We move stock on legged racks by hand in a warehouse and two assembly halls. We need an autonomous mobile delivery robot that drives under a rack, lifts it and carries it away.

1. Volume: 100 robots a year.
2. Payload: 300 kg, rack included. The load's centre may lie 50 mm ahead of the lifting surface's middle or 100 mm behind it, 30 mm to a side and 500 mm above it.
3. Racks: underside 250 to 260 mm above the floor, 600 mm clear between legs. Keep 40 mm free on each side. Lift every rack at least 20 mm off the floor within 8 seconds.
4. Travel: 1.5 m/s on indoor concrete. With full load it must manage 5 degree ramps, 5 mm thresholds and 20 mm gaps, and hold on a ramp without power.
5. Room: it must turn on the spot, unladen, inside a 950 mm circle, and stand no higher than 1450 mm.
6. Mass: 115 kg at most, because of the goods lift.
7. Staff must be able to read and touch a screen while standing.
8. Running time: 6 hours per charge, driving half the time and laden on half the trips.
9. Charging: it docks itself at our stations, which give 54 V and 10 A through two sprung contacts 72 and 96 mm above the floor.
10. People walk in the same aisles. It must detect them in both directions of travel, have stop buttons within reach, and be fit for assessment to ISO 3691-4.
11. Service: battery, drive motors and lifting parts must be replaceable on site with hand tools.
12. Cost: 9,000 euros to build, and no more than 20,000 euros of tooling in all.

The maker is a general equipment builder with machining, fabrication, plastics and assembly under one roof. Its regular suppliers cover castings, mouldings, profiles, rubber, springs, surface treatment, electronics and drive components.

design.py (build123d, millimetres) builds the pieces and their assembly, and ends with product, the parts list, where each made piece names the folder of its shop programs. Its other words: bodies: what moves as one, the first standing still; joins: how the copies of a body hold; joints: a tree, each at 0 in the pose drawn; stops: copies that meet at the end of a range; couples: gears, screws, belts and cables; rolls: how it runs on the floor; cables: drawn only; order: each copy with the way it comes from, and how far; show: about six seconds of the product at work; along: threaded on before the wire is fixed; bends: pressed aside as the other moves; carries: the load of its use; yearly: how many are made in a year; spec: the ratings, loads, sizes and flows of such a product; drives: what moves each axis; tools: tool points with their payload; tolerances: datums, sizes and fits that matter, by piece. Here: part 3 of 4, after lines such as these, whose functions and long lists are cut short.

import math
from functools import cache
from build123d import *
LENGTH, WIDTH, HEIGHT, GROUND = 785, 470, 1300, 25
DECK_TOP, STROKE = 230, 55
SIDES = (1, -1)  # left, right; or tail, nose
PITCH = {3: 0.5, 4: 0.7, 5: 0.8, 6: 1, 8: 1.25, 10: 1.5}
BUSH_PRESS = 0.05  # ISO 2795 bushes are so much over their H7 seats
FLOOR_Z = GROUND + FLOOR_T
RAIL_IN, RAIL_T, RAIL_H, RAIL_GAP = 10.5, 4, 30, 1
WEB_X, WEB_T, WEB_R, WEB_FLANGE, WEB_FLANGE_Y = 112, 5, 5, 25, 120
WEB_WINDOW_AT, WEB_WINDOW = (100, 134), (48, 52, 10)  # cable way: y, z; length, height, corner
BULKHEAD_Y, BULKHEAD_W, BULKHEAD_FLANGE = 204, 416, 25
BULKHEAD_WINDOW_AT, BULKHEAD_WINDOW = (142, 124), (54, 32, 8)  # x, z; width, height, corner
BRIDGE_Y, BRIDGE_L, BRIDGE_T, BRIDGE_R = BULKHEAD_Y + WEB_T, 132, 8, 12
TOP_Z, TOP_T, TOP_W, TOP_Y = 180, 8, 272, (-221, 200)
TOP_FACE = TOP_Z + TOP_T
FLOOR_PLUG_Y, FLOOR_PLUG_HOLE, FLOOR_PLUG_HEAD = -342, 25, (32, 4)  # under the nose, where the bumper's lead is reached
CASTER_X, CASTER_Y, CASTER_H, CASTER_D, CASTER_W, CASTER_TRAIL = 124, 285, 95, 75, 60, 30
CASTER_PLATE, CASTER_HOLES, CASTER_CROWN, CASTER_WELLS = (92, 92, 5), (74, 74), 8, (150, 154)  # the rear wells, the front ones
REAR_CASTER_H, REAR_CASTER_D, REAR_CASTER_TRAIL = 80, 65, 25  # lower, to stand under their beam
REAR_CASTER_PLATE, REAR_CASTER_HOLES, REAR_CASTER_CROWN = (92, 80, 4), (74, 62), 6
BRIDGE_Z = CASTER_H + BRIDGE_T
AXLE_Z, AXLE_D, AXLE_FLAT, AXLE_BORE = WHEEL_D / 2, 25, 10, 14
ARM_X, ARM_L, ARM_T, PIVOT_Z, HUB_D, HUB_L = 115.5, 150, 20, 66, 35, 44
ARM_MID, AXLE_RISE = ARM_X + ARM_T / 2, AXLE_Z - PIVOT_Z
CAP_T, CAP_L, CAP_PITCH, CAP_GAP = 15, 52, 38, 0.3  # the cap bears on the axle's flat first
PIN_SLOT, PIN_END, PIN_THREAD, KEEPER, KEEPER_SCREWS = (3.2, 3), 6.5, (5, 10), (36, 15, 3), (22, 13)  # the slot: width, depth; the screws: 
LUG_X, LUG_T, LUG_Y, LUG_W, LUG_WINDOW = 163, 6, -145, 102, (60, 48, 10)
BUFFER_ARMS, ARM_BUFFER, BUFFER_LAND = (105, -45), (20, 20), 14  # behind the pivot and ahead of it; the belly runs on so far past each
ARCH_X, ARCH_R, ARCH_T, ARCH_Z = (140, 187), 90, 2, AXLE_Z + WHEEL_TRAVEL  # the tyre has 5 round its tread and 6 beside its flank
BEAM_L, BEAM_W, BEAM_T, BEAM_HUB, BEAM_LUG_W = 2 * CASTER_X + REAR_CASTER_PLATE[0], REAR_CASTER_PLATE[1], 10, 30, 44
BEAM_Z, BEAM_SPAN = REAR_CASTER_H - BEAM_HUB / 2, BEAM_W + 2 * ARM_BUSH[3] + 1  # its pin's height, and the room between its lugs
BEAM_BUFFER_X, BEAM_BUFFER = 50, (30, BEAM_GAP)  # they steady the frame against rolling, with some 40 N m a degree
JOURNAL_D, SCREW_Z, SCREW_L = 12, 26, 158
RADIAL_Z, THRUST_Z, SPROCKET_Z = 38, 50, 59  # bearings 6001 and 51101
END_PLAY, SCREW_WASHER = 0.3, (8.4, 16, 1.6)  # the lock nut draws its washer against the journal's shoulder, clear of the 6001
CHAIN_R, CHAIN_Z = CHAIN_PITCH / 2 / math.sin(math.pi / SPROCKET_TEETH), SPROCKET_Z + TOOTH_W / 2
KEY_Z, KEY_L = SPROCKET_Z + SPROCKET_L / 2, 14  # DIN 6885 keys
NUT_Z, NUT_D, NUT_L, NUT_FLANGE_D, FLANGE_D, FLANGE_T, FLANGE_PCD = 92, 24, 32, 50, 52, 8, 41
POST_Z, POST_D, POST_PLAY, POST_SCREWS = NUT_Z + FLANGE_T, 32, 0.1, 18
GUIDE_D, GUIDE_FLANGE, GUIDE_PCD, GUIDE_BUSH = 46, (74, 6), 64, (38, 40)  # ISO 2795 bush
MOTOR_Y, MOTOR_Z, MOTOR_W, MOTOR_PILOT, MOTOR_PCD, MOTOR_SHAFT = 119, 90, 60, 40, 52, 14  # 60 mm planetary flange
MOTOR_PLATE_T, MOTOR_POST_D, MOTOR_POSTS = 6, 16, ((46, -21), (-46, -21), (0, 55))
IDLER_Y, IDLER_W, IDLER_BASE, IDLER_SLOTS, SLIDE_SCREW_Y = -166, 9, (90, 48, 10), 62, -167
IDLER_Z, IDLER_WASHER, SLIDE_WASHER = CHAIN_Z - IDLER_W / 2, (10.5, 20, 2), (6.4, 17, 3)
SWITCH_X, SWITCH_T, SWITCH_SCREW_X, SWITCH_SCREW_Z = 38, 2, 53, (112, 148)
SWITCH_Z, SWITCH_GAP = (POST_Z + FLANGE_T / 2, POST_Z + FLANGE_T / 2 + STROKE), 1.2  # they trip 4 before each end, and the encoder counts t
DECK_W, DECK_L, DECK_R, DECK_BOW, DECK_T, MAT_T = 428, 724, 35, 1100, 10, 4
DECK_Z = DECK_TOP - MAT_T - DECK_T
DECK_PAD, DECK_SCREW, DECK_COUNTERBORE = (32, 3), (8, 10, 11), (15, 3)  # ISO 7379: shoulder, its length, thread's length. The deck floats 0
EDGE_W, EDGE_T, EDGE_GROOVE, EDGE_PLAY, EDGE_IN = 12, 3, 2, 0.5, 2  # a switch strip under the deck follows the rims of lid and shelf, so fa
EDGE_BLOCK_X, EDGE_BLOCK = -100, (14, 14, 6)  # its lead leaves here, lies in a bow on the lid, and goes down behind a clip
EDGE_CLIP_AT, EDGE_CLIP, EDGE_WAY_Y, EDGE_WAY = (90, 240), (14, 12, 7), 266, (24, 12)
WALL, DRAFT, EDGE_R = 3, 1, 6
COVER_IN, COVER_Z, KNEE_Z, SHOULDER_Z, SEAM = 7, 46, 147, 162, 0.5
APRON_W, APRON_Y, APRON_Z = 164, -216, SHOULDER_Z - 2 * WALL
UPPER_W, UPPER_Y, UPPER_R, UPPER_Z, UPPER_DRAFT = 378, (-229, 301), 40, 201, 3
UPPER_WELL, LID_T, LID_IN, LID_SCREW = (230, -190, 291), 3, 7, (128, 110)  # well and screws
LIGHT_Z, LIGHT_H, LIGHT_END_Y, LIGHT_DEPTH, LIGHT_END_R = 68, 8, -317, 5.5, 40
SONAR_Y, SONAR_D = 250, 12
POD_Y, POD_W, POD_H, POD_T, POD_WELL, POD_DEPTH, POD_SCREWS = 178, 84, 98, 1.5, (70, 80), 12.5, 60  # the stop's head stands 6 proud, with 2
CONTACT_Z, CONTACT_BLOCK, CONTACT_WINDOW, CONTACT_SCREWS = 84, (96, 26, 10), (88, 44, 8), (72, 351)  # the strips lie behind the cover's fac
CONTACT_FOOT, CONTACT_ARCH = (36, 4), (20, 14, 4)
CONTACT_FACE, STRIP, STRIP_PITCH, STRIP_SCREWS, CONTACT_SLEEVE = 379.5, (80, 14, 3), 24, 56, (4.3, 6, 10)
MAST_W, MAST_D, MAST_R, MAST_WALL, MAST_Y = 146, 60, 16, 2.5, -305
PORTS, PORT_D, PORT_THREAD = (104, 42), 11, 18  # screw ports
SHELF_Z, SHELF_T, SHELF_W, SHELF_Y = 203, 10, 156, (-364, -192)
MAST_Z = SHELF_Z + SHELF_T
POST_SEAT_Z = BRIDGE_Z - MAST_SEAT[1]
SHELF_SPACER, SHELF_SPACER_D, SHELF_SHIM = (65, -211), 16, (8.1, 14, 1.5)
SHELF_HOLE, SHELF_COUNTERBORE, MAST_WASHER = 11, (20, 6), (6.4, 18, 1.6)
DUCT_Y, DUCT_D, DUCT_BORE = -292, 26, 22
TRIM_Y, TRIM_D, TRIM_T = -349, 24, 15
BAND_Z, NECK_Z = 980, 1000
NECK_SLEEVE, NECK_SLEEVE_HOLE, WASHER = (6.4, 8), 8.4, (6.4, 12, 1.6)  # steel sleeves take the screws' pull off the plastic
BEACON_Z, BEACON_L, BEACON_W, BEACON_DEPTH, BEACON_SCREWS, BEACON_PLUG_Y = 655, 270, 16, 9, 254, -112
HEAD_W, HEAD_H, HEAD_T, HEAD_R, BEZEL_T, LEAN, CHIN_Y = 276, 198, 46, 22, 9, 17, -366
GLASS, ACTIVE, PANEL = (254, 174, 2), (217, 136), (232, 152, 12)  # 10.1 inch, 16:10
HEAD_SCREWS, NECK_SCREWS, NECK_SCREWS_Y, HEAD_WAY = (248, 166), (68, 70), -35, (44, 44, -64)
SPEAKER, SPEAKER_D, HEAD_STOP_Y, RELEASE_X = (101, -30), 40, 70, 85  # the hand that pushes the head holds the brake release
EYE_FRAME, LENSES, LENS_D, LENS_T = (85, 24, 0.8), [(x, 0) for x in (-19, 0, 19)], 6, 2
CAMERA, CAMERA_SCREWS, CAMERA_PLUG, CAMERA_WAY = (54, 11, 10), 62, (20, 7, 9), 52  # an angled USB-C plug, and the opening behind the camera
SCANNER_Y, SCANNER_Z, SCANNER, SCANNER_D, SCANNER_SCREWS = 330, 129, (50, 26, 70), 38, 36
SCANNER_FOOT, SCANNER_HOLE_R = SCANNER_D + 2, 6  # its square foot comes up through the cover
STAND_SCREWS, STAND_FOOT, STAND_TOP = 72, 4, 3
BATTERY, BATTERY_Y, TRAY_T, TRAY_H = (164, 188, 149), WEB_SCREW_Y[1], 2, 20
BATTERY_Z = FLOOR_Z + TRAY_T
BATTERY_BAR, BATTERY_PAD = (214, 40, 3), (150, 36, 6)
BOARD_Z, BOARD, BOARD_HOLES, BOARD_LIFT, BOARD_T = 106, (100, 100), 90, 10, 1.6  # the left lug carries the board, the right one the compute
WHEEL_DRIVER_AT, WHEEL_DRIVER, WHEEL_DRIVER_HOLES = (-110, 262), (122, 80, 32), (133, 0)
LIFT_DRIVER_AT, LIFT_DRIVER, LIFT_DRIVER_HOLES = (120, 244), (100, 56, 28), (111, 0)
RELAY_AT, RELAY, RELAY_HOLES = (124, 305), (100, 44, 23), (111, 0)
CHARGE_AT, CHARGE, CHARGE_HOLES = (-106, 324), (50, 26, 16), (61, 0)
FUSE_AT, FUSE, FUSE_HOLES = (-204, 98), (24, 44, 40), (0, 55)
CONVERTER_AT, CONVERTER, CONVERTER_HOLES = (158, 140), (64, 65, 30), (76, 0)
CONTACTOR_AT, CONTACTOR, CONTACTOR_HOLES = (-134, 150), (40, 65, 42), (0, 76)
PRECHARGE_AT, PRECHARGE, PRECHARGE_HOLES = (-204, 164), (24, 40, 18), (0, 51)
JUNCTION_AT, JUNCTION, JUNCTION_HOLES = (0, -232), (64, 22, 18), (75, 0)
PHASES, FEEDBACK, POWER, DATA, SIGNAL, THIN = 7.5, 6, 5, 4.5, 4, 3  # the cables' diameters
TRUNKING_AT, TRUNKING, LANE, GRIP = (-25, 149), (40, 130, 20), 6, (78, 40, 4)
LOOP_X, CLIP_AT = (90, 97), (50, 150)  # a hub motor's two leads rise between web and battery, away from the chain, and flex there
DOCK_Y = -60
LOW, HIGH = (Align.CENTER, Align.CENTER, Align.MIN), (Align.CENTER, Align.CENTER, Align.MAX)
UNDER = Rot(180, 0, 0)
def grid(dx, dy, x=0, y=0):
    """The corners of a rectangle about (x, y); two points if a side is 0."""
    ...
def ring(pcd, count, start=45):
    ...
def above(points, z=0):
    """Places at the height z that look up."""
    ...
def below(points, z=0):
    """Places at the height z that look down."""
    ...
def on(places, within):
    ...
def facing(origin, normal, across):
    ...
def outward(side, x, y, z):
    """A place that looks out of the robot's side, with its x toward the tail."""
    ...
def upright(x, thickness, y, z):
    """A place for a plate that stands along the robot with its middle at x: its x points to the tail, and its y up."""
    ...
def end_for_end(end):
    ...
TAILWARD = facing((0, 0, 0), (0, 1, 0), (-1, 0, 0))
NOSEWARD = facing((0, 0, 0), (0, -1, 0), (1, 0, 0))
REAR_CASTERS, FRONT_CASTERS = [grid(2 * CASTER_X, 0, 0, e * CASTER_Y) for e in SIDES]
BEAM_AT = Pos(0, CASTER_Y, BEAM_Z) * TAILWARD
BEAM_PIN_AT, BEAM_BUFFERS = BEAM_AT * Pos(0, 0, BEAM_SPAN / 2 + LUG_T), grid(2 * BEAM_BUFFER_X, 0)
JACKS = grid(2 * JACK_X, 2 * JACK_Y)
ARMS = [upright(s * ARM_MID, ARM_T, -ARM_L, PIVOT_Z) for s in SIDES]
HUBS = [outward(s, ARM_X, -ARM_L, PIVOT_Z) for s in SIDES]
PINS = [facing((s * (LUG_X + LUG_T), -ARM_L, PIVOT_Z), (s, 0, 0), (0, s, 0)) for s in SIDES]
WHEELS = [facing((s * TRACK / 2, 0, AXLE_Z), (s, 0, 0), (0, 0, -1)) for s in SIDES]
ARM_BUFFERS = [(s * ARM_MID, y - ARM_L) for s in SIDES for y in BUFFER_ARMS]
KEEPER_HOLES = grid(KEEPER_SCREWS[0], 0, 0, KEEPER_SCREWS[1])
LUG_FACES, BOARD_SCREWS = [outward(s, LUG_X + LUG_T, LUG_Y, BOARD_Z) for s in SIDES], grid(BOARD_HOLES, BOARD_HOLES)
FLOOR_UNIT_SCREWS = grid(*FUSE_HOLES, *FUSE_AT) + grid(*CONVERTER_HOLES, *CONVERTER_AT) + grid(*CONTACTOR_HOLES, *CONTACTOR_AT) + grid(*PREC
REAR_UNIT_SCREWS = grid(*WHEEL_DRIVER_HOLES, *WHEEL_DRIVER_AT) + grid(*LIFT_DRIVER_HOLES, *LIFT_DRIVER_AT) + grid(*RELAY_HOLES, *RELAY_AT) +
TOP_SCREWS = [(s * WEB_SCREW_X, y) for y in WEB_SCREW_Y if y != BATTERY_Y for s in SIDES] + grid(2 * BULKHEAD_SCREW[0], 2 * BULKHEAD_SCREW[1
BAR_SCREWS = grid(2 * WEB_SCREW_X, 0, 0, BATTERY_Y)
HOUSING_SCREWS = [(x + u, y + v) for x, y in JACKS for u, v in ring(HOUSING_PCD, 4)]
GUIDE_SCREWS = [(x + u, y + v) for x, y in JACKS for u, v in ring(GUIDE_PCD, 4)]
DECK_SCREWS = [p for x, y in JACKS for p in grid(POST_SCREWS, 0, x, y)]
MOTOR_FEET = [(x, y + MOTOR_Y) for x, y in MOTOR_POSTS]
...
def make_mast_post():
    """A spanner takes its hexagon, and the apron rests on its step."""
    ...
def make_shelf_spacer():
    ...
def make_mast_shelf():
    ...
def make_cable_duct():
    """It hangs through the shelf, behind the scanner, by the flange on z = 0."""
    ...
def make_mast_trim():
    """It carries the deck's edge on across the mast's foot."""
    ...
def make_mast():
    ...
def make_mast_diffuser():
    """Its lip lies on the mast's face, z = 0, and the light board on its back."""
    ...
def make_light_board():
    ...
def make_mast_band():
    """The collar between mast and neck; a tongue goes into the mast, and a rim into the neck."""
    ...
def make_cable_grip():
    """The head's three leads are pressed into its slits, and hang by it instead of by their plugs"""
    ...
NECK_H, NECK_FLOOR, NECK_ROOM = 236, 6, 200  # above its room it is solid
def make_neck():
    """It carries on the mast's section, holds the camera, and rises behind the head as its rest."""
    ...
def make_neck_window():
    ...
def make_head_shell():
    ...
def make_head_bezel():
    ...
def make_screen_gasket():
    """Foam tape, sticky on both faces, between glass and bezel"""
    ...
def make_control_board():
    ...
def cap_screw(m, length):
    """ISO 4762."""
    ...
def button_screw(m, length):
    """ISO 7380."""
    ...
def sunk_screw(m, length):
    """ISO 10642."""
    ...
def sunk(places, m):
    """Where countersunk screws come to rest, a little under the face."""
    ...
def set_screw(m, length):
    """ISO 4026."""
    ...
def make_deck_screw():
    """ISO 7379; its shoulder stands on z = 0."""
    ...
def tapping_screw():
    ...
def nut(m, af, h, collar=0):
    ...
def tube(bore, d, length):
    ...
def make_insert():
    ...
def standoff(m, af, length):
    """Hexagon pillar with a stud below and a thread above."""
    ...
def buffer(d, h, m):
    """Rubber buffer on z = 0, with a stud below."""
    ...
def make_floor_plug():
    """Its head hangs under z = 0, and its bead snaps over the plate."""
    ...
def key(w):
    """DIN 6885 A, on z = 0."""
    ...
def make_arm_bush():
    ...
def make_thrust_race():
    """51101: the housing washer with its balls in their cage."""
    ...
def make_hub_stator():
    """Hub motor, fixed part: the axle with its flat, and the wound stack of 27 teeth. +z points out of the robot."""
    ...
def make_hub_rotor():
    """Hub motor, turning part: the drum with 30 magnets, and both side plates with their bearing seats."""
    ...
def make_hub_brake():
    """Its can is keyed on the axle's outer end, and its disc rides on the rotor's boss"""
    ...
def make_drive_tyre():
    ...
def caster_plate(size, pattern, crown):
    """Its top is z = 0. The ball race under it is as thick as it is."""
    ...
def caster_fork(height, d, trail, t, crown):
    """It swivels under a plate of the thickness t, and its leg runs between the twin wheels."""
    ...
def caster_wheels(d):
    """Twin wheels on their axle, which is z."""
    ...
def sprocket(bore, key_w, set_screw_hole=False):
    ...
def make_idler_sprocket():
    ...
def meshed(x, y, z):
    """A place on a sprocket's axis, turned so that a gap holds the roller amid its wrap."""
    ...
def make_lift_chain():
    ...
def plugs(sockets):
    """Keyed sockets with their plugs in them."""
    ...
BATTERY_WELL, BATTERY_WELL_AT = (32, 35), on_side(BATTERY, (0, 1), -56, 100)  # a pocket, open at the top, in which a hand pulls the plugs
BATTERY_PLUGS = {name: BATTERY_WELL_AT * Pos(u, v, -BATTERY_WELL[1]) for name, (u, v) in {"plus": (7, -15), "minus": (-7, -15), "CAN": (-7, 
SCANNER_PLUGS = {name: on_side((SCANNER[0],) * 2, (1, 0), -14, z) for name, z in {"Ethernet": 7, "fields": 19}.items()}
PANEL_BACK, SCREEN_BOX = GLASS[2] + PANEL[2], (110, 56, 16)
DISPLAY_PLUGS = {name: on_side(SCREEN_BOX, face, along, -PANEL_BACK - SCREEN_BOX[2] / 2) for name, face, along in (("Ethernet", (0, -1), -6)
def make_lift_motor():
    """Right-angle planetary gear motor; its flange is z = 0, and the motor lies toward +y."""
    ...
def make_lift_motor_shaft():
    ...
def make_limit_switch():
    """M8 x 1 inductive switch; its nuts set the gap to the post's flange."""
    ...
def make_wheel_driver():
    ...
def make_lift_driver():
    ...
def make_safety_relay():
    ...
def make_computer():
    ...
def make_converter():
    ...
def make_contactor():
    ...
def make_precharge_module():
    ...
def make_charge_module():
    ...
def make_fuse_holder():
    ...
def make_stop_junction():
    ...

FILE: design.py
@cache
def make_trunking():
    """Slotted wiring duct with its snap-on lid; it lies along y on z = 0."""
    w, length, h = TRUNKING
    with BuildPart() as p:
        Box(w, length, h, align=LOW)
        with Locations((0, 0, h / 2)):
            Box(w - 2.4, length, h - 2.4, mode=Mode.SUBTRACT)
            with GridLocations(0, 12.5, 1, 10):
                Box(w, 4, h - 8, mode=Mode.SUBTRACT)
    return p.part


@cache
def edge_trim(w, h, r):
    """A U-strip, laid round an opening in 5 mm sheet whose face is z = 0."""
    with BuildPart() as p:
        extrude(span(w + 5, -h / 2 - 2.5, h / 2 + 2.5, r + 2.5, 1), -WEB_T - 2)
        window([Pos()], w + 8, h + 8, r, WEB_T)
        extrude(span(w, -h / 2, h / 2, r), -WEB_T)
        window([Pos(0, 0, 1)], w - 2, h - 2, r - 1, WEB_T + 2)
    return p.part


@cache
def make_lead_clip():
    """Its pillar stands on z = 0, and the leads run along x."""
    seats = [(Pos(0, 0, WEB_X - WEB_T - x) * Rot(0, 90, 0), d) for x, d in zip(LOOP_X, (PHASES, FEEDBACK))]
    with BuildPart() as p:
        extrude(hexagon(7), WEB_X - WEB_T - LOOP_X[1])
        for grow, mode in ((1.5, Mode.ADD), (0, Mode.SUBTRACT)):
            for place, d in seats:
                with Locations(place):
                    Cylinder(d / 2 + grow, 9, mode=mode)
        Cylinder(2, WEB_T, align=HIGH)
    return p.part


@cache
def make_deck_switch_strip():
    """It lies in the groove of the deck, whose underside is z = 0, with a block for its lead."""
    with BuildPart() as p:
        extrude(Pos(0, 0, EDGE_GROOVE) * (edge_outline(0) - edge_outline(EDGE_W)), -EDGE_T)
        with Locations(EDGE_BLOCK_AT):
            Box(*EDGE_BLOCK, align=HIGH)
    return p.part


@cache
def make_lid_clip():
    """It stands on z = 0, and the lead runs along y."""
    w, length, h = EDGE_CLIP
    with BuildPart() as p:
        Box(w, length, 1.5, align=LOW)
        Box(h, length, h, align=LOW)
        holes([Pos(0, length / 2, h / 2) * TAILWARD], SIGNAL, length)
    return p.part


@cache
def make_battery():
    w, d, h = BATTERY
    with BuildPart() as p:
        extrude(span(w, -d / 2, d / 2, 8), h)
        window(above(grid(0, d - 50), h), 70, 22, 6, 14)  # grips
        window([BATTERY_WELL_AT * Pos(0, 16)], BATTERY_WELL[0], 80, 3, BATTERY_WELL[1])
        plugs(BATTERY_PLUGS)
    return p.part


@cache
def make_scanner():
    w, base, h = SCANNER
    with BuildPart() as p:
        extrude(span(w, -w / 2, w / 2, 5), base)
        extrude(span(SCANNER_FOOT, -SCANNER_FOOT / 2, SCANNER_FOOT / 2, 3), SHOULDER_Z + 2 - SCANNER_Z)
        Cylinder(SCANNER_D / 2, h, align=LOW)
        fillet(rim(p, h), 2)
        plugs(SCANNER_PLUGS)
        holes(below(grid(SCANNER_SCREWS, SCANNER_SCREWS)), 3, 7)
    return p.part


@cache
def make_depth_camera():
    """Its back is z = 0, with the plug of its lead on it."""
    w, h, t = CAMERA
    with BuildPart() as p:
        extrude(span(CAMERA_SCREWS + 7, -h / 2, h / 2, 2), 1.5)
        extrude(span(w, -h / 2, h / 2, 2), t)
        Box(*CAMERA_PLUG, align=HIGH)
        holes(above(LENSES, t), LENS_D + 1, 1)
        holes(above(grid(CAMERA_SCREWS, 0), t), 2.5, t)
    return p.part


@cache
def make_cover_glass():
    with BuildPart() as p:
        Cylinder(LENS_D / 2, LENS_T, align=HIGH)
    return p.part


@cache
def make_sonar():
    with BuildPart() as p:
        Cylinder(SONAR_D / 2 + 1, 1, align=LOW)
        Cylinder(SONAR_D / 2, 14, align=HIGH)
    return p.part


@cache
def make_stop_button():
    """22 mm mushroom; the panel's face is z = 0."""
    with BuildPart() as p:
        revolve(half_section([(0, -24), (10, -24), (10, -14), (11, -14), (11, 0), (13, 0), (13, 3), (8, 4), (8, 9), (15, 11), (15, 16), (12, 19), (0, 20)]), Axis.Z)
    return p.part


@cache
def push_button():
    with BuildPart() as p:
        revolve(half_section([(0, -24), (10, -24), (10, -14), (11, -14), (11, 0), (12.5, 0), (12.5, 2), (9, 2.5), (9, 4), (0, 4)]), Axis.Z)
    return p.part


@cache
def make_blanking_plug():
    with BuildPart() as p:
        revolve(half_section([(0, -10), (11, -10), (11, 0), (13, 0), (13, 1.5), (12, 2.5), (0, 2.5)]), Axis.Z)
    return p.part


@cache
def make_isolator():
    """Its body lies behind the panel, whose face is z = 0."""
    with BuildPart() as p:
        revolve(half_section([(0, -30), (17, -30), (17, -WALL), (11, -WALL), (11, 8), (6, 8), (6, 12), (0, 12)]), Axis.Z)
        with Locations((0, 0, 12)):
            Box(6, 19, 7, align=LOW)
    return p.part


@cache
def make_bumper():
    """Rubber safety edge round one end of the robot; it stands on z = 0."""
    h = COVER_Z - SEAM - GROUND
    with BuildPart() as p:
        extrude(plan(0), h)
        fillet(rim(p, 0), 5)
        chamfer(rim(p, h), 8, 5)
        extrude(plan(RAIL_IN), h, mode=Mode.SUBTRACT)
        keep_end(1, SEAM)
        with Locations(Pos(0, LENGTH / 2 - RAIL_IN + 1, BUMPER_LEAD_Z - GROUND) * TAILWARD):
            Cylinder(3.2, RAIL_T + 3, align=HIGH)  # its lead's sleeve, through the rail
    return p.part


@cache
def make_nose_led_strip():
    back = COVER_IN + LIGHT_DEPTH - 0.2
    with BuildPart() as p:
        extrude(plan(back), LIGHT_H / 2 - 0.25, both=True)
        extrude(plan(back + 2), LIGHT_H, both=True, mode=Mode.SUBTRACT)
        keep_end(-1, 4 - LIGHT_END_Y)
    return p.part


@cache
def make_touch_glass():
    with BuildPart() as p:
        extrude(span(GLASS[0], -GLASS[1] / 2, GLASS[1] / 2, 12), -GLASS[2])
        Box(*ACTIVE, GLASS[2], align=HIGH, mode=Mode.SUBTRACT)
    return p.part


@cache
def make_display():
    with BuildPart() as p:
        Box(*ACTIVE, GLASS[2], align=HIGH)
        with Locations((0, 0, -GLASS[2])):
            Box(*PANEL, align=HIGH)
        with Locations((0, 0, -PANEL_BACK)):
            Box(*SCREEN_BOX, align=HIGH)  # its computer
        plugs(DISPLAY_PLUGS)
    return p.part


@cache
def make_speaker():
    """Its ears lie on z = 0, and its cone looks toward -z."""
    with BuildPart() as p:
        with BuildSketch():
            SlotOverall(SPEAKER_D + 15, 10, rotation=90)
            Circle(SPEAKER_D / 2)
        extrude(amount=1.5)
        Cylinder(SPEAKER_D / 2, 4, align=HIGH)
        Cylinder(13, 13, align=LOW)
        holes(above(grid(0, SPEAKER_D + 8), 1.5), 2.5, 1.5)
    return p.part


# The charging dock, which rides on the deck as a load.
@cache
def make_dock_foot():
    with BuildPart() as p:
        with BuildSketch() as s:
            Polygon((-148, -130), (148, -130), (80, 70), (-80, 70), align=None)
            fillet(s.vertices(), 10)
        extrude(amount=3)
    return p.part

@cache
def make_dock_stand():
    with BuildPart() as p:
        extrude(span(170, -30, 30, 10, 3), 12)
        extrude(span(210, -42, 42, 16, 15), 7)
    return p.part


@cache
def make_dock_body():
    with BuildPart() as p:
        extrude(span(198, -40, 40, 30, 22), 40)
        fillet(rim(p, 62), 22)
        fillet(rim(p, 22), 10)
    return p.part


# ================================================================ assembly
JACK_TURNS = [meshed(x, y, 0) for x, y in JACKS]
MOTOR_TURN, MOTOR_AT = meshed(0, MOTOR_Y, 0), Pos(0, MOTOR_Y, MOTOR_Z)
KEYED = lambda turn, r: turn * facing((r, 0, KEY_Z), (1, 0, 0), (0, 0, 1))
CAPS = [facing((s * ARM_MID, 0, AXLE_Z - AXLE_FLAT), (0, 0, -1), (0, 1, 0)) for s in SIDES]
LEFT_STOP, BLANK_AT, RESET_AT, RIGHT_STOP, POWER_AT, ISOLATOR_AT = on(PODS, above(POD_BUTTONS, -POD_DEPTH))
HEAD_STOP, RELEASE_AT = on([HEAD_AT], below([(x, HEAD_STOP_Y) for x in (0, RELEASE_X)], -HEAD_T))
STOPS = [LEFT_STOP, RIGHT_STOP, HEAD_STOP]
BEHIND = Pos(0, 0, -WALL) * UNDER
LIGHT_BOARD_AT = BEACON_AT * Pos(0, 0, -BEACON_DEPTH - BOARD_T)
BOARD_PLACE, COMPUTER_PLACE = on(LUG_FACES, [Pos(0, 0, BOARD_LIFT)])
UNIT_SCREWS = above(REAR_UNIT_SCREWS + grid(*JUNCTION_HOLES, *JUNCTION_AT), BRIDGE_Z + 3) + above(FLOOR_UNIT_SCREWS, FLOOR_Z + 3)
CASTER_SCREWS = (below([q for x, y in FRONT_CASTERS for q in grid(*CASTER_HOLES, x, y)], CASTER_H - CASTER_PLATE[2])
                 + below([q for x, y in REAR_CASTERS for q in grid(*REAR_CASTER_HOLES, x, y)], REAR_CASTER_H - REAR_CASTER_PLATE[2]))
BEAM_TOP, SHELF_WASHER_Z = Pos(0, CASTER_Y, REAR_CASTER_H + BEAM_T), MAST_Z - SHELF_COUNTERBORE[1]
SCANNERS = on(STANDS, [Pos(0, 0, SCANNER_Z - BRIDGE_Z)])
BULKHEAD_WINDOWS = [Pos(s * BULKHEAD_WINDOW_AT[0], BULKHEAD_Y, BULKHEAD_WINDOW_AT[1]) * NOSEWARD for s in SIDES]
DOCK_AT = Pos(0, DOCK_Y, DECK_TOP)

if __name__ == "__main__":
    assembly = Compound(children=[
        Pos(0, 0, GROUND) * make_floor_plate(),  # Floor plate-1
        Pos(WEB_X, 0, FLOOR_Z) * make_left_web(),  # Left web-1
        Pos(-WEB_X, 0, FLOOR_Z) * make_right_web(),  # Right web-1
        Pos(0, BULKHEAD_Y, FLOOR_Z) * make_bulkhead(),  # Bulkhead-1
        end_for_end(-1) * Pos(0, BULKHEAD_Y, FLOOR_Z) * make_front_bulkhead(),  # Front bulkhead-1
        Pos(0, -BRIDGE_Y, FLOOR_Z) * make_front_bridge(),  # Front bridge-1
        Pos(0, BRIDGE_Y, FLOOR_Z) * make_rear_bridge(),  # Rear bridge-1
        *[upright(s * (LUG_X + LUG_T / 2), LUG_T, -ARM_L, PIVOT_Z) * make_pivot_lug() for s in SIDES],  # Pivot lug
        *[BEAM_AT * Pos(0, 0, z) * make_beam_lug() for z in (BEAM_SPAN / 2, -BEAM_SPAN / 2 - LUG_T)],  # Beam lug
        *[end_for_end(s) * make_wheel_arch() for s in SIDES],  # Wheel arch
        *[Pos(s * (ARCH_X[1] + ARCH_T / 2), 0) * end_for_end(e) * make_arch_cheek() for s in SIDES for e in SIDES],  # Arch cheek
        Pos(0, 0, GROUND) * make_front_rail(),  # Front rail-1
        Pos(0, 0, GROUND) * make_rear_rail(),  # Rear rail-1
        Pos(0, FLOOR_PLUG_Y, GROUND) * make_floor_plug(),  # Floor plug-1
        Pos(0, BATTERY_Y, FLOOR_Z) * make_battery_tray(),  # Battery tray-1
        Pos(0, 0, TOP_Z) * make_top_plate(),  # Top plate-1
        *[q * cap_screw(5, 14) for q in above(TOP_SCREWS, TOP_FACE)],  # Top plate screw, thread lock

        *[q * caster_plate(CASTER_PLATE, CASTER_HOLES, CASTER_CROWN) for q in above(FRONT_CASTERS, CASTER_H)],  # Caster plate
        *[q * caster_fork(CASTER_H, CASTER_D, CASTER_TRAIL, CASTER_PLATE[2], CASTER_CROWN) for q in above(FRONT_CASTERS, CASTER_H)],  # Caster fork
        *[outward(1, x, y + CASTER_TRAIL, CASTER_D / 2) * caster_wheels(CASTER_D) for x, y in FRONT_CASTERS],  # Caster wheels
        *[q * caster_plate(REAR_CASTER_PLATE, REAR_CASTER_HOLES, REAR_CASTER_CROWN) for q in above(REAR_CASTERS, REAR_CASTER_H)],  # Rear caster plate
        *[q * caster_fork(REAR_CASTER_H, REAR_CASTER_D, REAR_CASTER_TRAIL, REAR_CASTER_PLATE[2], REAR_CASTER_CROWN) for q in above(REAR_CASTERS, REAR_CASTER_H)],  # Rear caster fork
        *[outward(1, x, y + REAR_CASTER_TRAIL, REAR_CASTER_D / 2) * caster_wheels(REAR_CASTER_D) for x, y in REAR_CASTERS],  # Rear caster wheels
        *[q * cap_screw(8, 12) for q in CASTER_SCREWS],  # Caster screw, thread lock

        *[q * make_suspension_arm() for q in ARMS],  # Suspension arm
        *[q * make_pivot_hub() for q in HUBS],  # Pivot hub
        *[q * make_caster_pad() for q in above(FRONT_CASTERS, CASTER_H)],  # Caster pad
        Pos(0, CASTER_Y, REAR_CASTER_H) * make_rear_beam(),  # Rear beam-1
        BEAM_AT * make_beam_hub(),  # Beam hub-1
        *[BEAM_TOP * q * buffer(*BEAM_BUFFER, 6) for q in above(BEAM_BUFFERS)],  # Beam buffer
        *[q * make_arm_bush() for q in on(HUBS, [UNDER, Pos(0, 0, HUB_L)]) + on([BEAM_AT], [Pos(0, 0, -BEAM_W / 2) * UNDER, Pos(0, 0, BEAM_W / 2)])],  # Arm bush
        *[q * make_axle_cap() for q in CAPS],  # Axle cap
        *[q * cap_screw(6, 30) for q in on(CAPS, above(grid(CAP_PITCH, 0), CAP_T))],  # Axle cap screw, thread lock
        *[q * make_pivot_pin() for q in PINS],  # Pivot pin
        BEAM_PIN_AT * make_beam_pin(),  # Beam pin-1
        *[q * make_pin_keeper() for q in [*PINS, BEAM_PIN_AT]],  # Pin keeper
        *[q * button_screw(4, 8) for q in on([*PINS, BEAM_PIN_AT], above(KEEPER_HOLES, KEEPER[2]))],  # Keeper screw, thread lock
        *[q * make_hub_stator() for q in WHEELS],  # Hub motor stator
        *[q * make_hub_rotor() for q in WHEELS],  # Hub motor rotor
        *[q * make_drive_tyre() for q in WHEELS],  # Drive tyre
        *[q * tube(25, 36.9, 7) for q in on(WHEELS, [Pos(0, 0, -19), Pos(0, 0, 26)])],  # Hub bearing
        *[q * make_hub_brake() for q in WHEELS],  # Hub brake
        *[q * tube(25, 70, 4) for q in on(WHEELS, [Pos(0, 0, -10)])],  # Hub encoder
        *[q * buffer(*ARM_BUFFER, 6) for q in above(ARM_BUFFERS, FLOOR_Z)],  # Arm buffer

        *[q * make_bearing_housing() for q in above(JACKS, FLOOR_Z)],  # Bearing housing
        *[q * sunk_screw(5, 20) for q in sunk(below(HOUSING_SCREWS, GROUND), 5)],  # Housing screw
        *[q * tube(17.6, 28, 8) for q in above(JACKS, RADIAL_Z)],  # Radial bearing outer ring
        *[q * tube(JOURNAL_D, 17.1, 8) for q in above(JACKS, RADIAL_Z)],  # Radial bearing inner ring
        *[q * make_thrust_race() for q in above(JACKS, THRUST_Z)],  # Thrust bearing race
        *[q * tube(JOURNAL_D, 26, 2.8) for q in above(JACKS, SPROCKET_Z - 2.8)],  # Thrust bearing washer
        *[q * Pos(0, 0, SCREW_Z) * make_lift_screw() for q in JACK_TURNS],  # Lift screw
        *[KEYED(q, JOURNAL_D / 2 - 2.5) * key(4) for q in JACK_TURNS],  # Screw key
        *[q * Pos(0, 0, SPROCKET_Z) * sprocket(JOURNAL_D, 4) for q in JACK_TURNS],  # Screw sprocket
        *[q * tube(*SCREW_WASHER) for q in below(JACKS, RADIAL_Z - END_PLAY)],  # Screw washer
        *[q * nut(8, 13, 6.8, 2.4) for q in below(JACKS, RADIAL_Z - END_PLAY - SCREW_WASHER[2])],  # Screw lock nut
        *[q * make_lift_nut() for q in above(JACKS, NUT_Z)],  # Lift nut
        *[q * make_lift_post() for q in above(JACKS, POST_Z)],  # Lift post
        *[q * cap_screw(5, 14) for q in on(above(JACKS, NUT_Z), below(ring(FLANGE_PCD, 3, 90)))],  # Lift nut screw
        *[q * make_guide_housing() for q in above(JACKS, TOP_FACE)],  # Guide housing
        *[q * tube(POST_D, GUIDE_BUSH[0] + BUSH_PRESS, GUIDE_BUSH[1]) for q in above(JACKS, TOP_FACE + GUIDE_ENDS[1] - GUIDE_BUSH[1])],  # Guide bush
        *[q * make_lift_buffer() for q in above(JACKS, TOP_FACE + GUIDE_ENDS[1]) + below(JACKS, TOP_FACE + GUIDE_ENDS[0])],  # Lift buffer
        *[q * cap_screw(5, 14) for q in above(GUIDE_SCREWS, TOP_FACE + GUIDE_FLANGE[1])],  # Guide screw
        MOTOR_AT * make_lift_motor(),  # Lift motor-1
        MOTOR_TURN * Pos(0, 0, MOTOR_Z) * make_lift_motor_shaft(),  # Lift motor shaft-1
        KEYED(MOTOR_TURN, MOTOR_SHAFT / 2 - 3) * key(5),  # Motor key-1
        MOTOR_TURN * Pos(0, 0, SPROCKET_Z) * sprocket(MOTOR_SHAFT, 5, True),  # Motor sprocket-1
        MOTOR_TURN * Pos(0, MOTOR_SHAFT / 2 + 8, SPROCKET_Z + 14) * TAILWARD * set_screw(5, 8),  # Sprocket set screw, thread lock-1
        MOTOR_AT * Pos(0, 0, -MOTOR_PLATE_T) * make_motor_plate(),  # Motor plate-1
        *[MOTOR_AT * q * cap_screw(5, 14) for q in below(ring(MOTOR_PCD, 4), -MOTOR_PLATE_T)],  # Motor screw
        *[q * make_motor_post() for q in above(MOTOR_FEET, FLOOR_Z)],  # Motor post
        *[q * cap_screw(6, 16) for q in above(MOTOR_FEET, MOTOR_Z)],  # Motor plate screw
        *[q * sunk_screw(6, 20) for q in sunk(below(MOTOR_FEET, GROUND), 6)],  # Motor post screw
        Pos(0, IDLER_Y, FLOOR_Z) * make_idler_slide(),  # Idler slide-1
        *[q * tube(*SLIDE_WASHER) for q in above(SLIDE_SCREWS, FLOOR_Z + IDLER_BASE[2])],  # Idler slide washer
        *[q * cap_screw(6, 20) for q in above(SLIDE_SCREWS, FLOOR_Z + IDLER_BASE[2] + SLIDE_WASHER[2])],  # Idler slide screw
        Pos(0, IDLER_Y, FLOOR_Z + IDLER_BASE[2]) * make_idler_spacer(),  # Idler spacer-1
        Pos(0, IDLER_Y, IDLER_Z) * tube(10, 16, IDLER_W),  # Idler bearing-1
        meshed(0, IDLER_Y, CHAIN_Z) * make_idler_sprocket(),  # Idler sprocket-1
        Pos(0, IDLER_Y, IDLER_Z + IDLER_W) * tube(*IDLER_WASHER),  # Idler washer-1
        Pos(0, IDLER_Y, IDLER_Z + IDLER_W + IDLER_WASHER[2]) * cap_screw(10, 35),  # Idler screw, thread lock-1
        Pos(0, 0, CHAIN_Z) * make_lift_chain(),  # Lift chain-1
        Pos(SWITCH_X, -BULKHEAD_Y, SWITCH_Z[0]) * make_switch_bracket(),  # Switch bracket-1
        *[Pos(SWITCH_SCREW_X, SWITCH_T - BULKHEAD_Y, z) * TAILWARD * button_screw(4, 8) for z in SWITCH_SCREW_Z],  # Switch bracket screw
        *[q * make_limit_switch() for q in SWITCHES],  # Limit switch
        *[q * nut(8, 13, 4) for q in on(SWITCHES, [Pos(), Pos(0, 0, -SWITCH_T) * UNDER])],  # Limit switch nut
        *[q * make_deck_pad() for q in above(JACKS, POST_Z + POST_L)],  # Deck pad
        Pos(0, 0, DECK_Z) * make_deck_plate(),  # Deck plate-1
        Pos(0, 0, DECK_Z + DECK_T) * make_deck_mat(),  # Deck mat-1
        Pos(0, 0, DECK_Z) * make_deck_switch_strip(),  # Deck switch strip-1
        *[q * make_deck_screw() for q in above(DECK_SCREWS, POST_Z + POST_L)],  # Deck screw, thread lock

        Pos(0, BATTERY_Y, BATTERY_Z) * make_battery(),  # Battery-1
        Pos(0, BATTERY_Y, TOP_FACE) * make_battery_bar(),  # Battery bar-1
        Pos(0, BATTERY_Y, TOP_FACE) * make_battery_pad(),  # Battery pad-1
        *[q * cap_screw(5, 16) for q in above(BAR_SCREWS, TOP_FACE + BATTERY_BAR[2])],  # Battery bar screw
        COMPUTER_PLACE * make_computer(),  # Navigation computer-1
        Pos(*WHEEL_DRIVER_AT, BRIDGE_Z) * make_wheel_driver(),  # Wheel driver-1
        Pos(*LIFT_DRIVER_AT, BRIDGE_Z) * make_lift_driver(),  # Lift driver-1
        Pos(*RELAY_AT, BRIDGE_Z) * make_safety_relay(),  # Safety relay-1
        Pos(*JUNCTION_AT, BRIDGE_Z) * make_stop_junction(),  # Stop junction-1
        Pos(*FUSE_AT, FLOOR_Z) * make_fuse_holder(),  # Main fuse-1
        Pos(*CONVERTER_AT, FLOOR_Z) * make_converter(),  # Converter-1
        Pos(*CONTACTOR_AT, FLOOR_Z) * make_contactor(),  # Contactor-1
        Pos(*PRECHARGE_AT, FLOOR_Z) * make_precharge_module(),  # Precharge module-1
        Pos(*CHARGE_AT, BRIDGE_Z) * make_charge_module(),  # Charge module-1
        *[q * button_screw(4, 8) for q in UNIT_SCREWS],  # Unit screw, thread lock
        *[outward(s, WEB_X, *TRUNKING_AT) * Rot(0, 0, 90) * make_trunking() for s in SIDES],  # Trunking
        *[q * edge_trim(*BULKHEAD_WINDOW) for q in BULKHEAD_WINDOWS],  # Bulkhead edge trim
        *[outward(s, WEB_X, *WEB_WINDOW_AT) * edge_trim(*WEB_WINDOW) for s in SIDES],  # Web edge trim
        *[outward(s, WEB_X - WEB_T, *CLIP_AT) * UNDER * make_lead_clip() for s in SIDES],  # Lead clip
        BOARD_PLACE * make_control_board(),  # Control board-1
        *[q * standoff(3, 5.5, BOARD_LIFT) for q in on(LUG_FACES, above(BOARD_SCREWS))],  # Board pillar
        *[BOARD_PLACE * q * cap_screw(3, 8) for q in above(BOARD_SCREWS, BOARD_T)],  # Board screw
        *[COMPUTER_PLACE * q * cap_screw(3, 8) for q in above(BOARD_SCREWS, 3)],  # Computer screw
        STANDS[0] * make_rear_scanner_stand(),  # Rear scanner stand-1
        STANDS[1] * make_front_scanner_stand(),  # Front scanner stand-1
        *[q * button_screw(4, 12) for q in on(STANDS, above(grid(STAND_SCREWS, 0, 0, -STAND_FOOT), STAND_FOOT))],  # Stand screw
        *[q * make_scanner() for q in SCANNERS],  # Laser scanner
        *[q * cap_screw(3, 8) for q in on(STANDS, below(grid(SCANNER_SCREWS, SCANNER_SCREWS), SCANNER_Z - BRIDGE_Z - STAND_TOP))],  # Scanner screw
        *[q * make_depth_camera() for q in (NOSE_CAMERA, HEAD_CAMERA)],  # Depth camera
        *[q * tapping_screw() for q in on([NOSE_CAMERA, HEAD_CAMERA], above(grid(CAMERA_SCREWS, 0), 1.5))],  # Camera screw

        *[end_for_end(e) * Pos(0, 0, GROUND) * make_bumper() for e in SIDES],  # Bumper
        Pos() * make_nose_cover(),  # Nose cover-1
        Pos() * make_tail_cover(),  # Tail cover-1
        *[q * button_screw(4, 8) for q in NOSE_FLANK_SCREWS],  # Nose cover screw
        *[q * button_screw(4, 12) for q in on(PODS, above(POD_HOLES, POD_T)) + on([HATCH_AT], above(HATCH_HOLES, WALL))],  # Tail cover screw
        TAIL_SCREW * button_screw(4, 8),  # Tail end screw-1
        Pos(0, 0, LIGHT_Z) * make_nose_diffuser(),  # Nose diffuser-1
        Pos(0, 0, LIGHT_Z) * make_nose_led_strip(),  # Nose LED strip-1
        NOSE_EYE * make_nose_window(),  # Nose window-1
        *[q * make_cover_glass() for q in on([NOSE_EYE, HEAD_EYE], above(LENSES))],  # Cover glass
        *[q * make_sonar() for q in SONARS],  # Side sonar
        HATCH_AT * make_fuse_hatch(),  # Fuse hatch-1
        *[q * make_button_pod() for q in PODS],  # Button pod
        *[q * make_stop_button() for q in STOPS],  # Emergency stop button
        POWER_AT * push_button(),  # Power button-1
        RESET_AT * push_button(),  # Reset button-1
        RELEASE_AT * push_button(),  # Brake release button-1
        BLANK_AT * make_blanking_plug(),  # Pod blanking plug-1
        ISOLATOR_AT * make_isolator(),  # Isolator switch-1
        *[q * nut(22, 26, 4) for q in on(STOPS + [POWER_AT, RESET_AT, BLANK_AT, RELEASE_AT], [BEHIND]) + [ISOLATOR_AT]],  # Panel nut
        CONTACT_AT * make_contact_block(),  # Contact block-1
        *[q * button_screw(4, 10) for q in above(CONTACT_HOLES, FLOOR_Z + CONTACT_FOOT[1])],  # Contact block screw
        *[CONTACT_AT * q * make_contact_strip() for q in above(grid(0, STRIP_PITCH))],  # Contact strip
        *[CONTACT_AT * q * tube(*CONTACT_SLEEVE) for q in below(grid(STRIP_SCREWS, STRIP_PITCH))],  # Contact sleeve
        *[CONTACT_AT * q * sunk_screw(4, 20) for q in sunk(above(grid(STRIP_SCREWS, STRIP_PITCH), STRIP[2]), 4)],  # Contact screw
        *[CONTACT_AT * q * nut(4, 7, 3.2, 1.8) for q in below(grid(STRIP_SCREWS, STRIP_PITCH), -CONTACT_BLOCK[2])],  # Contact nut
        Pos(0, 0, SHOULDER_Z + SEAM) * make_upper_cover(),  # Upper cover-1
        Pos(0, 0, UPPER_Z) * make_top_lid(),  # Top lid-1
        Pos(*EDGE_CLIP_AT, UPPER_Z + LID_T) * make_lid_clip(),  # Lid clip-1
        *[q * standoff(4, 7, UPPER_Z - WALL - TOP_FACE) for q in above(LID_SCREWS, TOP_FACE)],  # Lid pillar
        *[q * button_screw(4, 12) for q in above(LID_SCREWS, UPPER_Z + LID_T)],  # Lid screw

        *[q * make_mast_post() for q in above(MAST_POSTS, POST_SEAT_Z)],  # Mast post
        *[q * set_screw(8, 20) for q in below(MAST_POSTS, BRIDGE_Z - BRIDGE_T)],  # Mast post stud, thread lock
        Pos(0, 0, APRON_Z) * make_mast_apron(),  # Mast apron-1
        *[q * tube(*SHELF_SHIM) for q in above(SHELF_SPACERS, TOP_FACE)],  # Shelf shim
        *[q * make_shelf_spacer() for q in above(SHELF_SPACERS, TOP_FACE + SHELF_SHIM[2])],  # Shelf spacer
        Pos(0, 0, SHELF_Z) * make_mast_shelf(),  # Mast shelf-1
        *[q * sunk_screw(8, 20) for q in sunk(above(MAST_POSTS, MAST_Z), 8)],  # Shelf front screw
        *[q * tube(*SCREW_WASHER) for q in above(SHELF_SPACERS, SHELF_WASHER_Z)],  # Shelf washer
        *[q * button_screw(8, 30) for q in above(SHELF_SPACERS, SHELF_WASHER_Z + SCREW_WASHER[2])],  # Shelf rear screw
        Pos(0, DUCT_Y, MAST_Z) * make_cable_duct(),  # Cable duct-1
        Pos(0, TRIM_Y, MAST_Z) * make_mast_trim(),  # Mast trim-1
        MAST_AT * make_mast(),  # Mast-1
        *[MAST_AT * q * tube(*MAST_WASHER) for q in below(grid(*PORTS), -SHELF_T)],  # Mast washer
        *[MAST_AT * q * button_screw(6, 25) for q in below(grid(*PORTS), -SHELF_T - MAST_WASHER[2])],  # Mast screw
        BEACON_AT * make_mast_diffuser(),  # Mast diffuser-1
        LIGHT_BOARD_AT * make_light_board(),  # Light board-1
        *[LIGHT_BOARD_AT * q * tapping_screw() for q in below(grid(0, BEACON_SCREWS))],  # Light board screw

        Pos(0, MAST_Y, BAND_Z) * make_mast_band(),  # Mast band-1
        NECK_AT * make_cable_grip(),  # Cable grip-1
        NECK_AT * make_neck(),  # Neck-1
        *[NECK_AT * q * tube(*NECK_SLEEVE, NECK_Z + NECK_FLOOR - BAND_Z) for q in below(grid(*PORTS), NECK_FLOOR)],  # Neck sleeve
        *[NECK_AT * q * tube(*WASHER) for q in above(grid(*PORTS), NECK_FLOOR)],  # Neck washer
        *[NECK_AT * q * cap_screw(6, 40) for q in above(grid(*PORTS), NECK_FLOOR + WASHER[2])],  # Neck screw
        HEAD_EYE * make_neck_window(),  # Neck window-1
        *[HEAD_AT * q * make_insert() for q in above(grid(*NECK_SCREWS, 0, NECK_SCREWS_Y), -HEAD_T)],  # Neck insert
        HEAD_AT * make_head_shell(),  # Head shell-1
        *[HEAD_AT * q * button_screw(4, 12) for q in above(grid(*NECK_SCREWS, 0, NECK_SCREWS_Y), 2 * WALL - HEAD_T)],  # Head screw
        *[HEAD_AT * q * make_speaker() for q in above(SPEAKERS, WALL + 5 - HEAD_T)],  # Speaker
        *[HEAD_AT * q * tapping_screw() for q in above(SPEAKER_SCREWS, WALL + 6.5 - HEAD_T)],  # Speaker screw
        HEAD_AT * make_head_bezel(),  # Head bezel-1
        *[HEAD_AT * q * make_insert() for q in below(grid(*HEAD_SCREWS), -BEZEL_T - 3)],  # Bezel insert
        *[HEAD_AT * q * button_screw(4, 10) for q in below(grid(*HEAD_SCREWS), -BEZEL_T - 7)],  # Bezel screw
        HEAD_AT * Pos(0, 0, -GLASS[2]) * make_screen_gasket(),  # Screen gasket-1
        HEAD_AT * make_touch_glass(),  # Touch glass-1
        HEAD_AT * make_display(),  # Display-1

        DOCK_AT * make_dock_foot(),  # Dock foot-1
        DOCK_AT * make_dock_stand(),  # Dock stand-1
        DOCK_AT * make_dock_body(),  # Dock body-1
    ])

# ================================================================ product
WHITE, BLACK, GREEN, STEEL = "#e6e5e0", "#17181a", "#35f0a0", "mild steel S235"
MADE = {
    (STEEL, "dark grey paint"): ["Floor plate", "Left web", "Right web", "Bulkhead", "Front bulkhead", "Front bridge", "Rear bridge", "Pivot lug", "Front rail", "Rear rail", "Battery tray", "Top plate",
                                 "Wheel arch", "Arch cheek", "Suspension arm", "Pivot hub", "Caster pad", "Beam lug", "Rear beam", "Beam hub"],
    (STEEL, "zinc steel"): ["Battery bar", "Axle cap", "Pin keeper", "Motor plate", "Idler slide", "Switch bracket"],
    (STEEL, f"{BLACK} paint"): ["Mast shelf"],
    ("steel C45", "steel"): ["Lift screw", "Lift post", "Pivot pin", "Beam pin"],
    ("free-cutting steel 11SMnPb30", "zinc steel"): ["Motor post", "Idler spacer", "Shelf spacer"],
    ("free-cutting steel 11SMnPb30", f"{WHITE} paint"): ["Mast post"],
    ("phosphor bronze", "bronze"): ["Lift nut"],
    ("copper", "nickel"): ["Contact strip"],
    ("aluminium 6061-T6", "aluminium"): ["Bearing housing", "Guide housing"],
    ("aluminium 6061-T6", f"{BLACK} paint"): ["Deck plate"],
    ("aluminium 6063-T6", f"{WHITE} paint"): ["Mast"],
    ("rubber NBR", "#2b2b2a rubber"): ["Deck mat", "Deck pad", "Lift buffer", "Cable grip"],
    ("foam", "black foam"): ["Battery pad", "Screen gasket"],
    ("ABS", f"{WHITE} plastic"): ["Nose cover", "Tail cover", "Upper cover", "Mast apron"],
    ("ABS", f"{BLACK} plastic"): ["Top lid", "Fuse hatch", "Mast trim", "Cable duct"],
    ("acrylic", f"{GREEN} plastic"): ["Nose diffuser"],
    ("acrylic", "#0c0e24 plastic"): ["Nose window", "Neck window"],
    ("resin", f"{GREEN} plastic"): ["Mast diffuser"],
    ("resin", f"{WHITE} paint"): ["Head shell", "Head bezel", "Neck"],
    ("PA12", "#23233c paint"): ["Mast band"],
    ("PA12", f"{BLACK} plastic"): ["Button pod", "Contact block", "Front scanner stand", "Rear scanner stand"],
    ("FR4", "green"): ["Control board", "Light board"],
}
STANDARD = {
    "ISO4762 M3x8": ["Board screw", "Computer screw", "Scanner screw"],
    "ISO4762 M5x14": ["Lift nut screw", "Guide screw", "Motor screw", "Top plate screw, thread lock"],
    "ISO4762 M5x16": ["Battery bar screw"],
    "ISO4762 M6x16": ["Motor plate screw"],
    "ISO4762 M6x20": ["Idler slide screw"],
    "ISO4762 M6x30": ["Axle cap screw, thread lock"],
    "ISO4762 M6x40": ["Neck screw"],
    "ISO4762 M8x12": ["Caster screw, thread lock"],
    "ISO4762 M10x35": ["Idler screw, thread lock"],
    "ISO7380 M4x8": ["Switch bracket screw", "Unit screw, thread lock", "Keeper screw, thread lock", "Nose cover screw", "Tail end screw"],
    "ISO7380 M4x10": ["Bezel screw", "Contact block screw"],
    "ISO7380 M4x12": ["Stand screw", "Tail cover screw", "Lid screw", "Head screw"],
    "ISO7380 M6x25": ["Mast screw"],
    "ISO7380 M8x30": ["Shelf rear screw"],
    "ISO10642 M4x20": ["Contact screw"],
    "ISO10642 M5x20": ["Housing screw"],
    "ISO10642 M6x20": ["Motor post screw"],
    "ISO10642 M8x20": ["Shelf front screw"],
    "ISO4026 M5x8": ["Sprocket set screw, thread lock"],
    "ISO4026 M8x20": ["Mast post stud, thread lock"],
    "ISO7089 M6": ["Neck washer"],
    "ISO7089 M8": ["Screw washer", "Shelf washer"],
    "ISO7089 M10": ["Idler washer"],
    "ISO10511 M4": ["Contact nut"],
    "ISO7040 M8": ["Screw lock nut"],
    "ISO4035 M8x1": ["Limit switch nut"],
    "TAPPING 2.2x6.5": ["Camera screw", "Light board screw", "Speaker screw"],
    "INSERT M4x6": ["Neck insert", "Bezel insert"],
    "BEARING 6001": ["Radial bearing outer ring", "Radial bearing inner ring"],
}


def thread(male, d, z0, z1, pitch=None, at=Pos()):
    return {"male": male, "d": d, "pitch": pitch or PITCH[d], "from": list((at * Pos(0, 0, z0)).position), "to": list((at * Pos(0, 0, z1)).position)}


def bought(name, finish, material, grams, *threads, **more):
    return {"bought": name, "finish": finish, "material": material, "grams": grams, **({"threads": list(threads)} if threads else {}), **more}


HUB_MOTOR = "brushless servo hub motor 48 V 400 W, 18 N m rated, 170 mm tyre, with Hall sensors, 4096 count encoder and outboard 25 N m spring brake, 24 V to lift and 8 V to hold"
GEAR_MOTOR = "servo gear motor 48 V 200 W 3000 rpm, right-angle planetary gearbox 18:1, with encoder and motor brake of 23 N m at the output"
CASTER, THRUST = "twin-wheel plate caster 75 mm, 150 kg, ball bearing swivel", "thrust ball bearing 51101, 12 x 26 x 9"
REAR_CASTER = "low twin-wheel plate caster 65 mm, 150 kg, ball bearing swivel"
IDLER, SCREEN = "idler sprocket 06B 15 teeth on a ball bearing, bore 10", "10.1 inch touch panel computer 24 V 12 W"
DOCK, TRIM, BLACK_PLASTIC = "charging dock, carried as a load", "edge protection strip for 5 mm sheet, cut to length", f"{BLACK} plastic"
UNITS = {
    "Hub motor stator": bought(HUB_MOTOR, "copper", "steel", 2100),
    "Hub motor rotor": bought(HUB_MOTOR, "aluminium", "steel", 1750),
    "Drive tyre": bought(HUB_MOTOR, "#26272a plastic", "polyurethane", 300),
    "Hub bearing": bought(HUB_MOTOR, "steel", "steel", 25),
    "Hub brake": bought(HUB_MOTOR, "blackened steel", "steel", 1820),
    "Hub encoder": bought(HUB_MOTOR, "green plastic", "FR4", 25),
    "Caster plate": bought(CASTER, "zinc steel", "steel", 480),
    "Caster fork": bought(CASTER, "blackened steel", "steel", 420),
    "Caster wheels": bought(CASTER, BLACK_PLASTIC, "polyurethane", 330),
    "Rear caster plate": bought(REAR_CASTER, "zinc steel", "steel", 340),
    "Rear caster fork": bought(REAR_CASTER, "blackened steel", "steel", 330),
    "Rear caster wheels": bought(REAR_CASTER, BLACK_PLASTIC, "polyurethane", 250),
    "Arm bush": bought("sintered bronze flanged bush ISO 2795 16 x 22 x 16", "bronze", "sintered bronze", 24),
    "Guide bush": bought("sintered bronze bush ISO 2795 32 x 38 x 40", "bronze", "sintered bronze", 88),
    "Floor plug": bought("push-in blanking plug for a 25 mm hole", BLACK_PLASTIC, "polyethylene", 4),
    "Arm buffer": bought("rubber buffer 20 x 20 with M6 stud", "black rubber", "rubber", 14, thread(True, 6, 0, -6)),
    "Beam buffer": bought("rubber buffer 30 x 8 with M6 stud, 60 Shore A", "black rubber", "rubber", 14, thread(True, 6, 0, -6)),
    "Deck switch strip": bought("pressure-sensitive safety switch strip 12 x 3, made to shape, four-wire, 24 V, trips at 20 N", "black rubber", "rubber NBR", 80),
    "Lid clip": bought("self-adhesive cable clip for 4 mm", BLACK_PLASTIC, "PA6", 1),
    "Shelf shim": bought("shim washers DIN 988 8 x 14, stacked to suit", "steel", "steel", 1),
    "Mast washer": bought("large washer ISO 7093 6.4", "blackened steel", "steel", 3),
    "Cover glass": bought("sensor cover glass 6 x 2, coated", "#59606b plastic", "glass", 0.15),
    "Deck screw, thread lock": bought("socket shoulder screw ISO 7379 8 x 10, M6", "blackened steel", "steel", 11, thread(True, 6, 0, -DECK_SCREW[2])),
    "Thrust bearing race": bought(THRUST, "steel", "bearing steel", 14),
    "Thrust bearing washer": bought(THRUST, "steel", "bearing steel", 8),
    "Screw key": bought("parallel key DIN 6885 A 4 x 4 x 14", "steel", "steel", 2),
    "Motor key": bought("parallel key DIN 6885 A 5 x 5 x 14", "steel", "steel", 3),
    "Screw sprocket": bought("sprocket 06B 15 teeth, hardened, bore 12 with keyway, hub faced to 20", "blackened steel", "steel", 150),
    "Motor sprocket": bought("sprocket 06B 15 teeth, hardened, bore 14 with keyway, hub faced to 20", "blackened steel", "steel", 140, thread(False, 5, 0, -10, at=Pos(0, 17, 14) * TAILWARD)),
    "Idler bearing": bought(IDLER, "steel", "bearing steel", 9),
    "Idler sprocket": bought(IDLER, "blackened steel", "steel", 62),
    "Idler slide washer": bought("heavy washer DIN 7349 6.4", "zinc steel", "steel", 5),
    "Lift chain": bought("roller chain 06B, 9.525 mm pitch, 120 links", "steel", "steel", 480),
    "Lift motor": bought(GEAR_MOTOR, f"{BLACK} paint", "aluminium", 3100, *[thread(False, 5, 0, -11, at=q) for q in below(ring(MOTOR_PCD, 4))]),
    "Lift motor shaft": bought(GEAR_MOTOR, "steel", "steel", 60),
    "Limit switch": bought("inductive proximity switch M8 x 1, 24 V, 2 mm range", "nickel", "brass", 8, thread(True, 8, 7.8, -12, 1)),
    "Battery": bought("lithium-ion battery 48 V 25 Ah, 13 cells in series, in a steel case, tested to IEC 62619, with protection board (BMS), thermistor, on-off input and CAN", "#1f4f9a paint", "cased cells", 8000),
    "Navigation computer": bought("fanless navigation computer 24 V 25 W with Wi-Fi and inertial sensor", "#3a3d42 paint", "aluminium", 560),
    "Wheel driver": bought("dual servo driver 48 V, 2 x 15 A, 30 A peak, with 24 V supply for logic and brakes, brake outputs that fall to 8 V, encoder outputs, quick stop, safe torque off and CAN",
                           "#2a2c30 paint", "aluminium", 430),
    "Lift driver": bought("servo driver 48 V, 8 A, 20 A peak, with 24 V supply for logic and brake, safe torque off and CAN", "#2a2c30 paint", "aluminium", 240),
    "Safety relay": bought("configurable safety relay 24 V 4 W, two channels, with inputs for stop buttons, safety edges, scanners, two encoders, contactor feedback and a monitored reset, "
                           "delayed outputs and field-select outputs", "#e8c21a plastic", "PA6", 210),
    "Stop junction": bought("passive distributor for three safety leads, 14 cores, 24 V", BLACK_PLASTIC, "PA6", 40),
    "Trunking": bought("slotted wiring duct 40 x 20 with lid, self-adhesive, cut to length", "grey plastic", "PVC", 20),
    "Bulkhead edge trim": bought(TRIM, "black rubber", "rubber EPDM", 4),
    "Web edge trim": bought(TRIM, "black rubber", "rubber EPDM", 4),
    "Lead clip": bought("lined twin cable clip 7.5 and 6 mm on a pillar with M4 stud", "zinc steel", "steel", 5, thread(True, 4, 0, -WEB_T)),
    "Contact sleeve": bought("spacer sleeve for M4, 6 x 10", "brass", "brass", 1),
    "Main fuse": bought("fuse 40 A 58 V in its holder", BLACK_PLASTIC, "PA6", 60),
    "Converter": bought("DC converter 48 V to 24 V, 6 A, fused", "aluminium", "aluminium", 280),
    "Contactor": bought("DC contactor 48 V 50 A with mirror contact, 24 V 2 W coil with suppressor", BLACK_PLASTIC, "PA6", 220),
    "Precharge module": bought("precharge relay 60 V 5 A, 24 V coil, with 22 ohm 10 W resistor", "aluminium", "aluminium", 45),
    "Charge module": bought("blocking diode module 60 V 20 A with fuse 15 A", "aluminium", "aluminium", 45),
    "Neck sleeve": bought("compression limiter for M6, 8 x 26", "zinc steel", "steel", 4),
    "Board pillar": bought("hexagon pillar M3 x 10, male and female", "brass", "brass", 2, thread(True, 3, 0, -6), thread(False, 3, BOARD_LIFT, 3)),
    "Lid pillar": bought("hexagon pillar M4 x 10, male and female", "brass", "brass", 4, thread(True, 4, 0, -6), thread(False, 4, 10, 3)),
    "Laser scanner": bought("2D laser scanner 24 V 4 W, 270 degrees, Ethernet, with two protective-field outputs and four inputs that select its field set", "#0d0f1c plastic", "PC", 140,
                            *[thread(False, 3, 0, -7, at=q) for q in below(grid(SCANNER_SCREWS, SCANNER_SCREWS))]),
    "Depth camera": bought("stereo depth camera, USB 5 V 2 W", BLACK_PLASTIC, "aluminium", 20),
    "Side sonar": bought("ultrasonic distance sensor 5 V, 12 mm", BLACK_PLASTIC, "ABS", 6),
    "Bumper": bought("rubber safety edge 20 x 10 with switch strip, cut to length", "#1b1e1c rubber", "rubber EPDM", 260),
    "Nose LED strip": bought("flexible LED strip 24 V 5 W, green", f"{GREEN} plastic", "polyimide", 15),
    "Emergency stop button": bought("emergency stop button 22 mm, two NC contacts", "#c0141e plastic", "PC", 45, thread(True, 22, 0, -14, 1)),
    "Power button": bought("push button 22 mm, 24 V", "steel", "stainless steel", 35, thread(True, 22, 0, -14, 1)),
    "Reset button": bought("push button 22 mm, 24 V, two NO contacts", "#1f4f9a plastic", "PC", 30, thread(True, 22, 0, -14, 1)),
    "Brake release button": bought("spring-return push button 22 mm, 24 V, one NO and one NC contact", BLACK_PLASTIC, "PC", 30, thread(True, 22, 0, -14, 1)),
    "Pod blanking plug": bought("blanking plug for a 22 mm panel hole", BLACK_PLASTIC, "PC", 6, thread(True, 22, 0, -10, 1)),
    "Isolator switch": bought("battery isolator switch 48 V 50 A, 22 mm", BLACK_PLASTIC, "PA6", 70, thread(True, 22, 8, -WALL, 1)),
    "Panel nut": bought("panel nut M22 x 1", "nickel", "brass", 7, thread(False, 22, 0, 4, 1)),
    "Speaker": bought("loudspeaker 40 mm, 4 ohm 5 W", BLACK_PLASTIC, "steel", 40),
    "Touch glass": bought(SCREEN, "#08090f plastic", "glass", 70),
    "Display": bought(SCREEN, "#0f2f6b plastic", "glass", 620),
    "Dock foot": bought(DOCK, f"{WHITE} plastic", "ABS", 140, prop=True),
    "Dock stand": bought(DOCK, BLACK_PLASTIC, "ABS", 200, prop=True),
    "Dock body": bought(DOCK, f"{WHITE} plastic", "ABS", 500, prop=True),
}
PIECES = {name: {"folder": name.lower().replace(" ", "_"), "material": material, "finish": finish} for (material, finish), names in MADE.items() for name in names}
PIECES |= {name: {"bought": size} for size, names in STANDARD.items() for name in names} | UNITS


def copies(name, *numbers):
    """copies("Pin", 4) names all four; copies("Pin", 3, 4) the third to the fourth."""
    first, last = numbers if len(numbers) == 2 else (1, numbers[0])
    return [f"{name}-{k}" for k in range(first, last + 1)]


def share(name, k, each=1):
    """The k-th unit's copies, where every unit has so many."""
    return copies(name, (k - 1) * each + 1, k * each)


def put(names, way=(0, 0, 1), travel=60, **more):
    """A step of the order; way is a direction, or a place whose z axis gives it."""
    way = Plane(way).z_dir if isinstance(way, Location) else way
    return {"put": [names] if isinstance(names, str) else names, "from": [round(v, 5) for v in way], "travel": travel, **more}


def group(name, first, *steps):
    return {"group": name, "steps": [{"put": [first] if isinstance(first, str) else first}, *steps]}


UP, DOWN, FORE, AFT = (0, 0, 1), (0, 0, -1), (0, -1, 0), (0, 1, 0)
HANDS = list(zip((1, 2), SIDES, ("left", "right")))
CORNERS = list(zip((1, 2, 3, 4), ("rear left", "front left", "rear right", "front right")))
CASTER_KINDS = [("rear", "Rear caster", "rear beam", CASTER_Y, REAR_CASTER_H, REAR_CASTER_D, REAR_CASTER_TRAIL), ("front", "Caster", None, -CASTER_Y, CASTER_H, CASTER_D, CASTER_TRAIL)]
hub_fixed = lambda k: [f"Hub motor stator-{k}", *share("Hub bearing", k, 2), f"Hub brake-{k}", f"Hub encoder-{k}"]
hub_turning = lambda k: [f"Hub motor rotor-{k}", f"Drive tyre-{k}"]
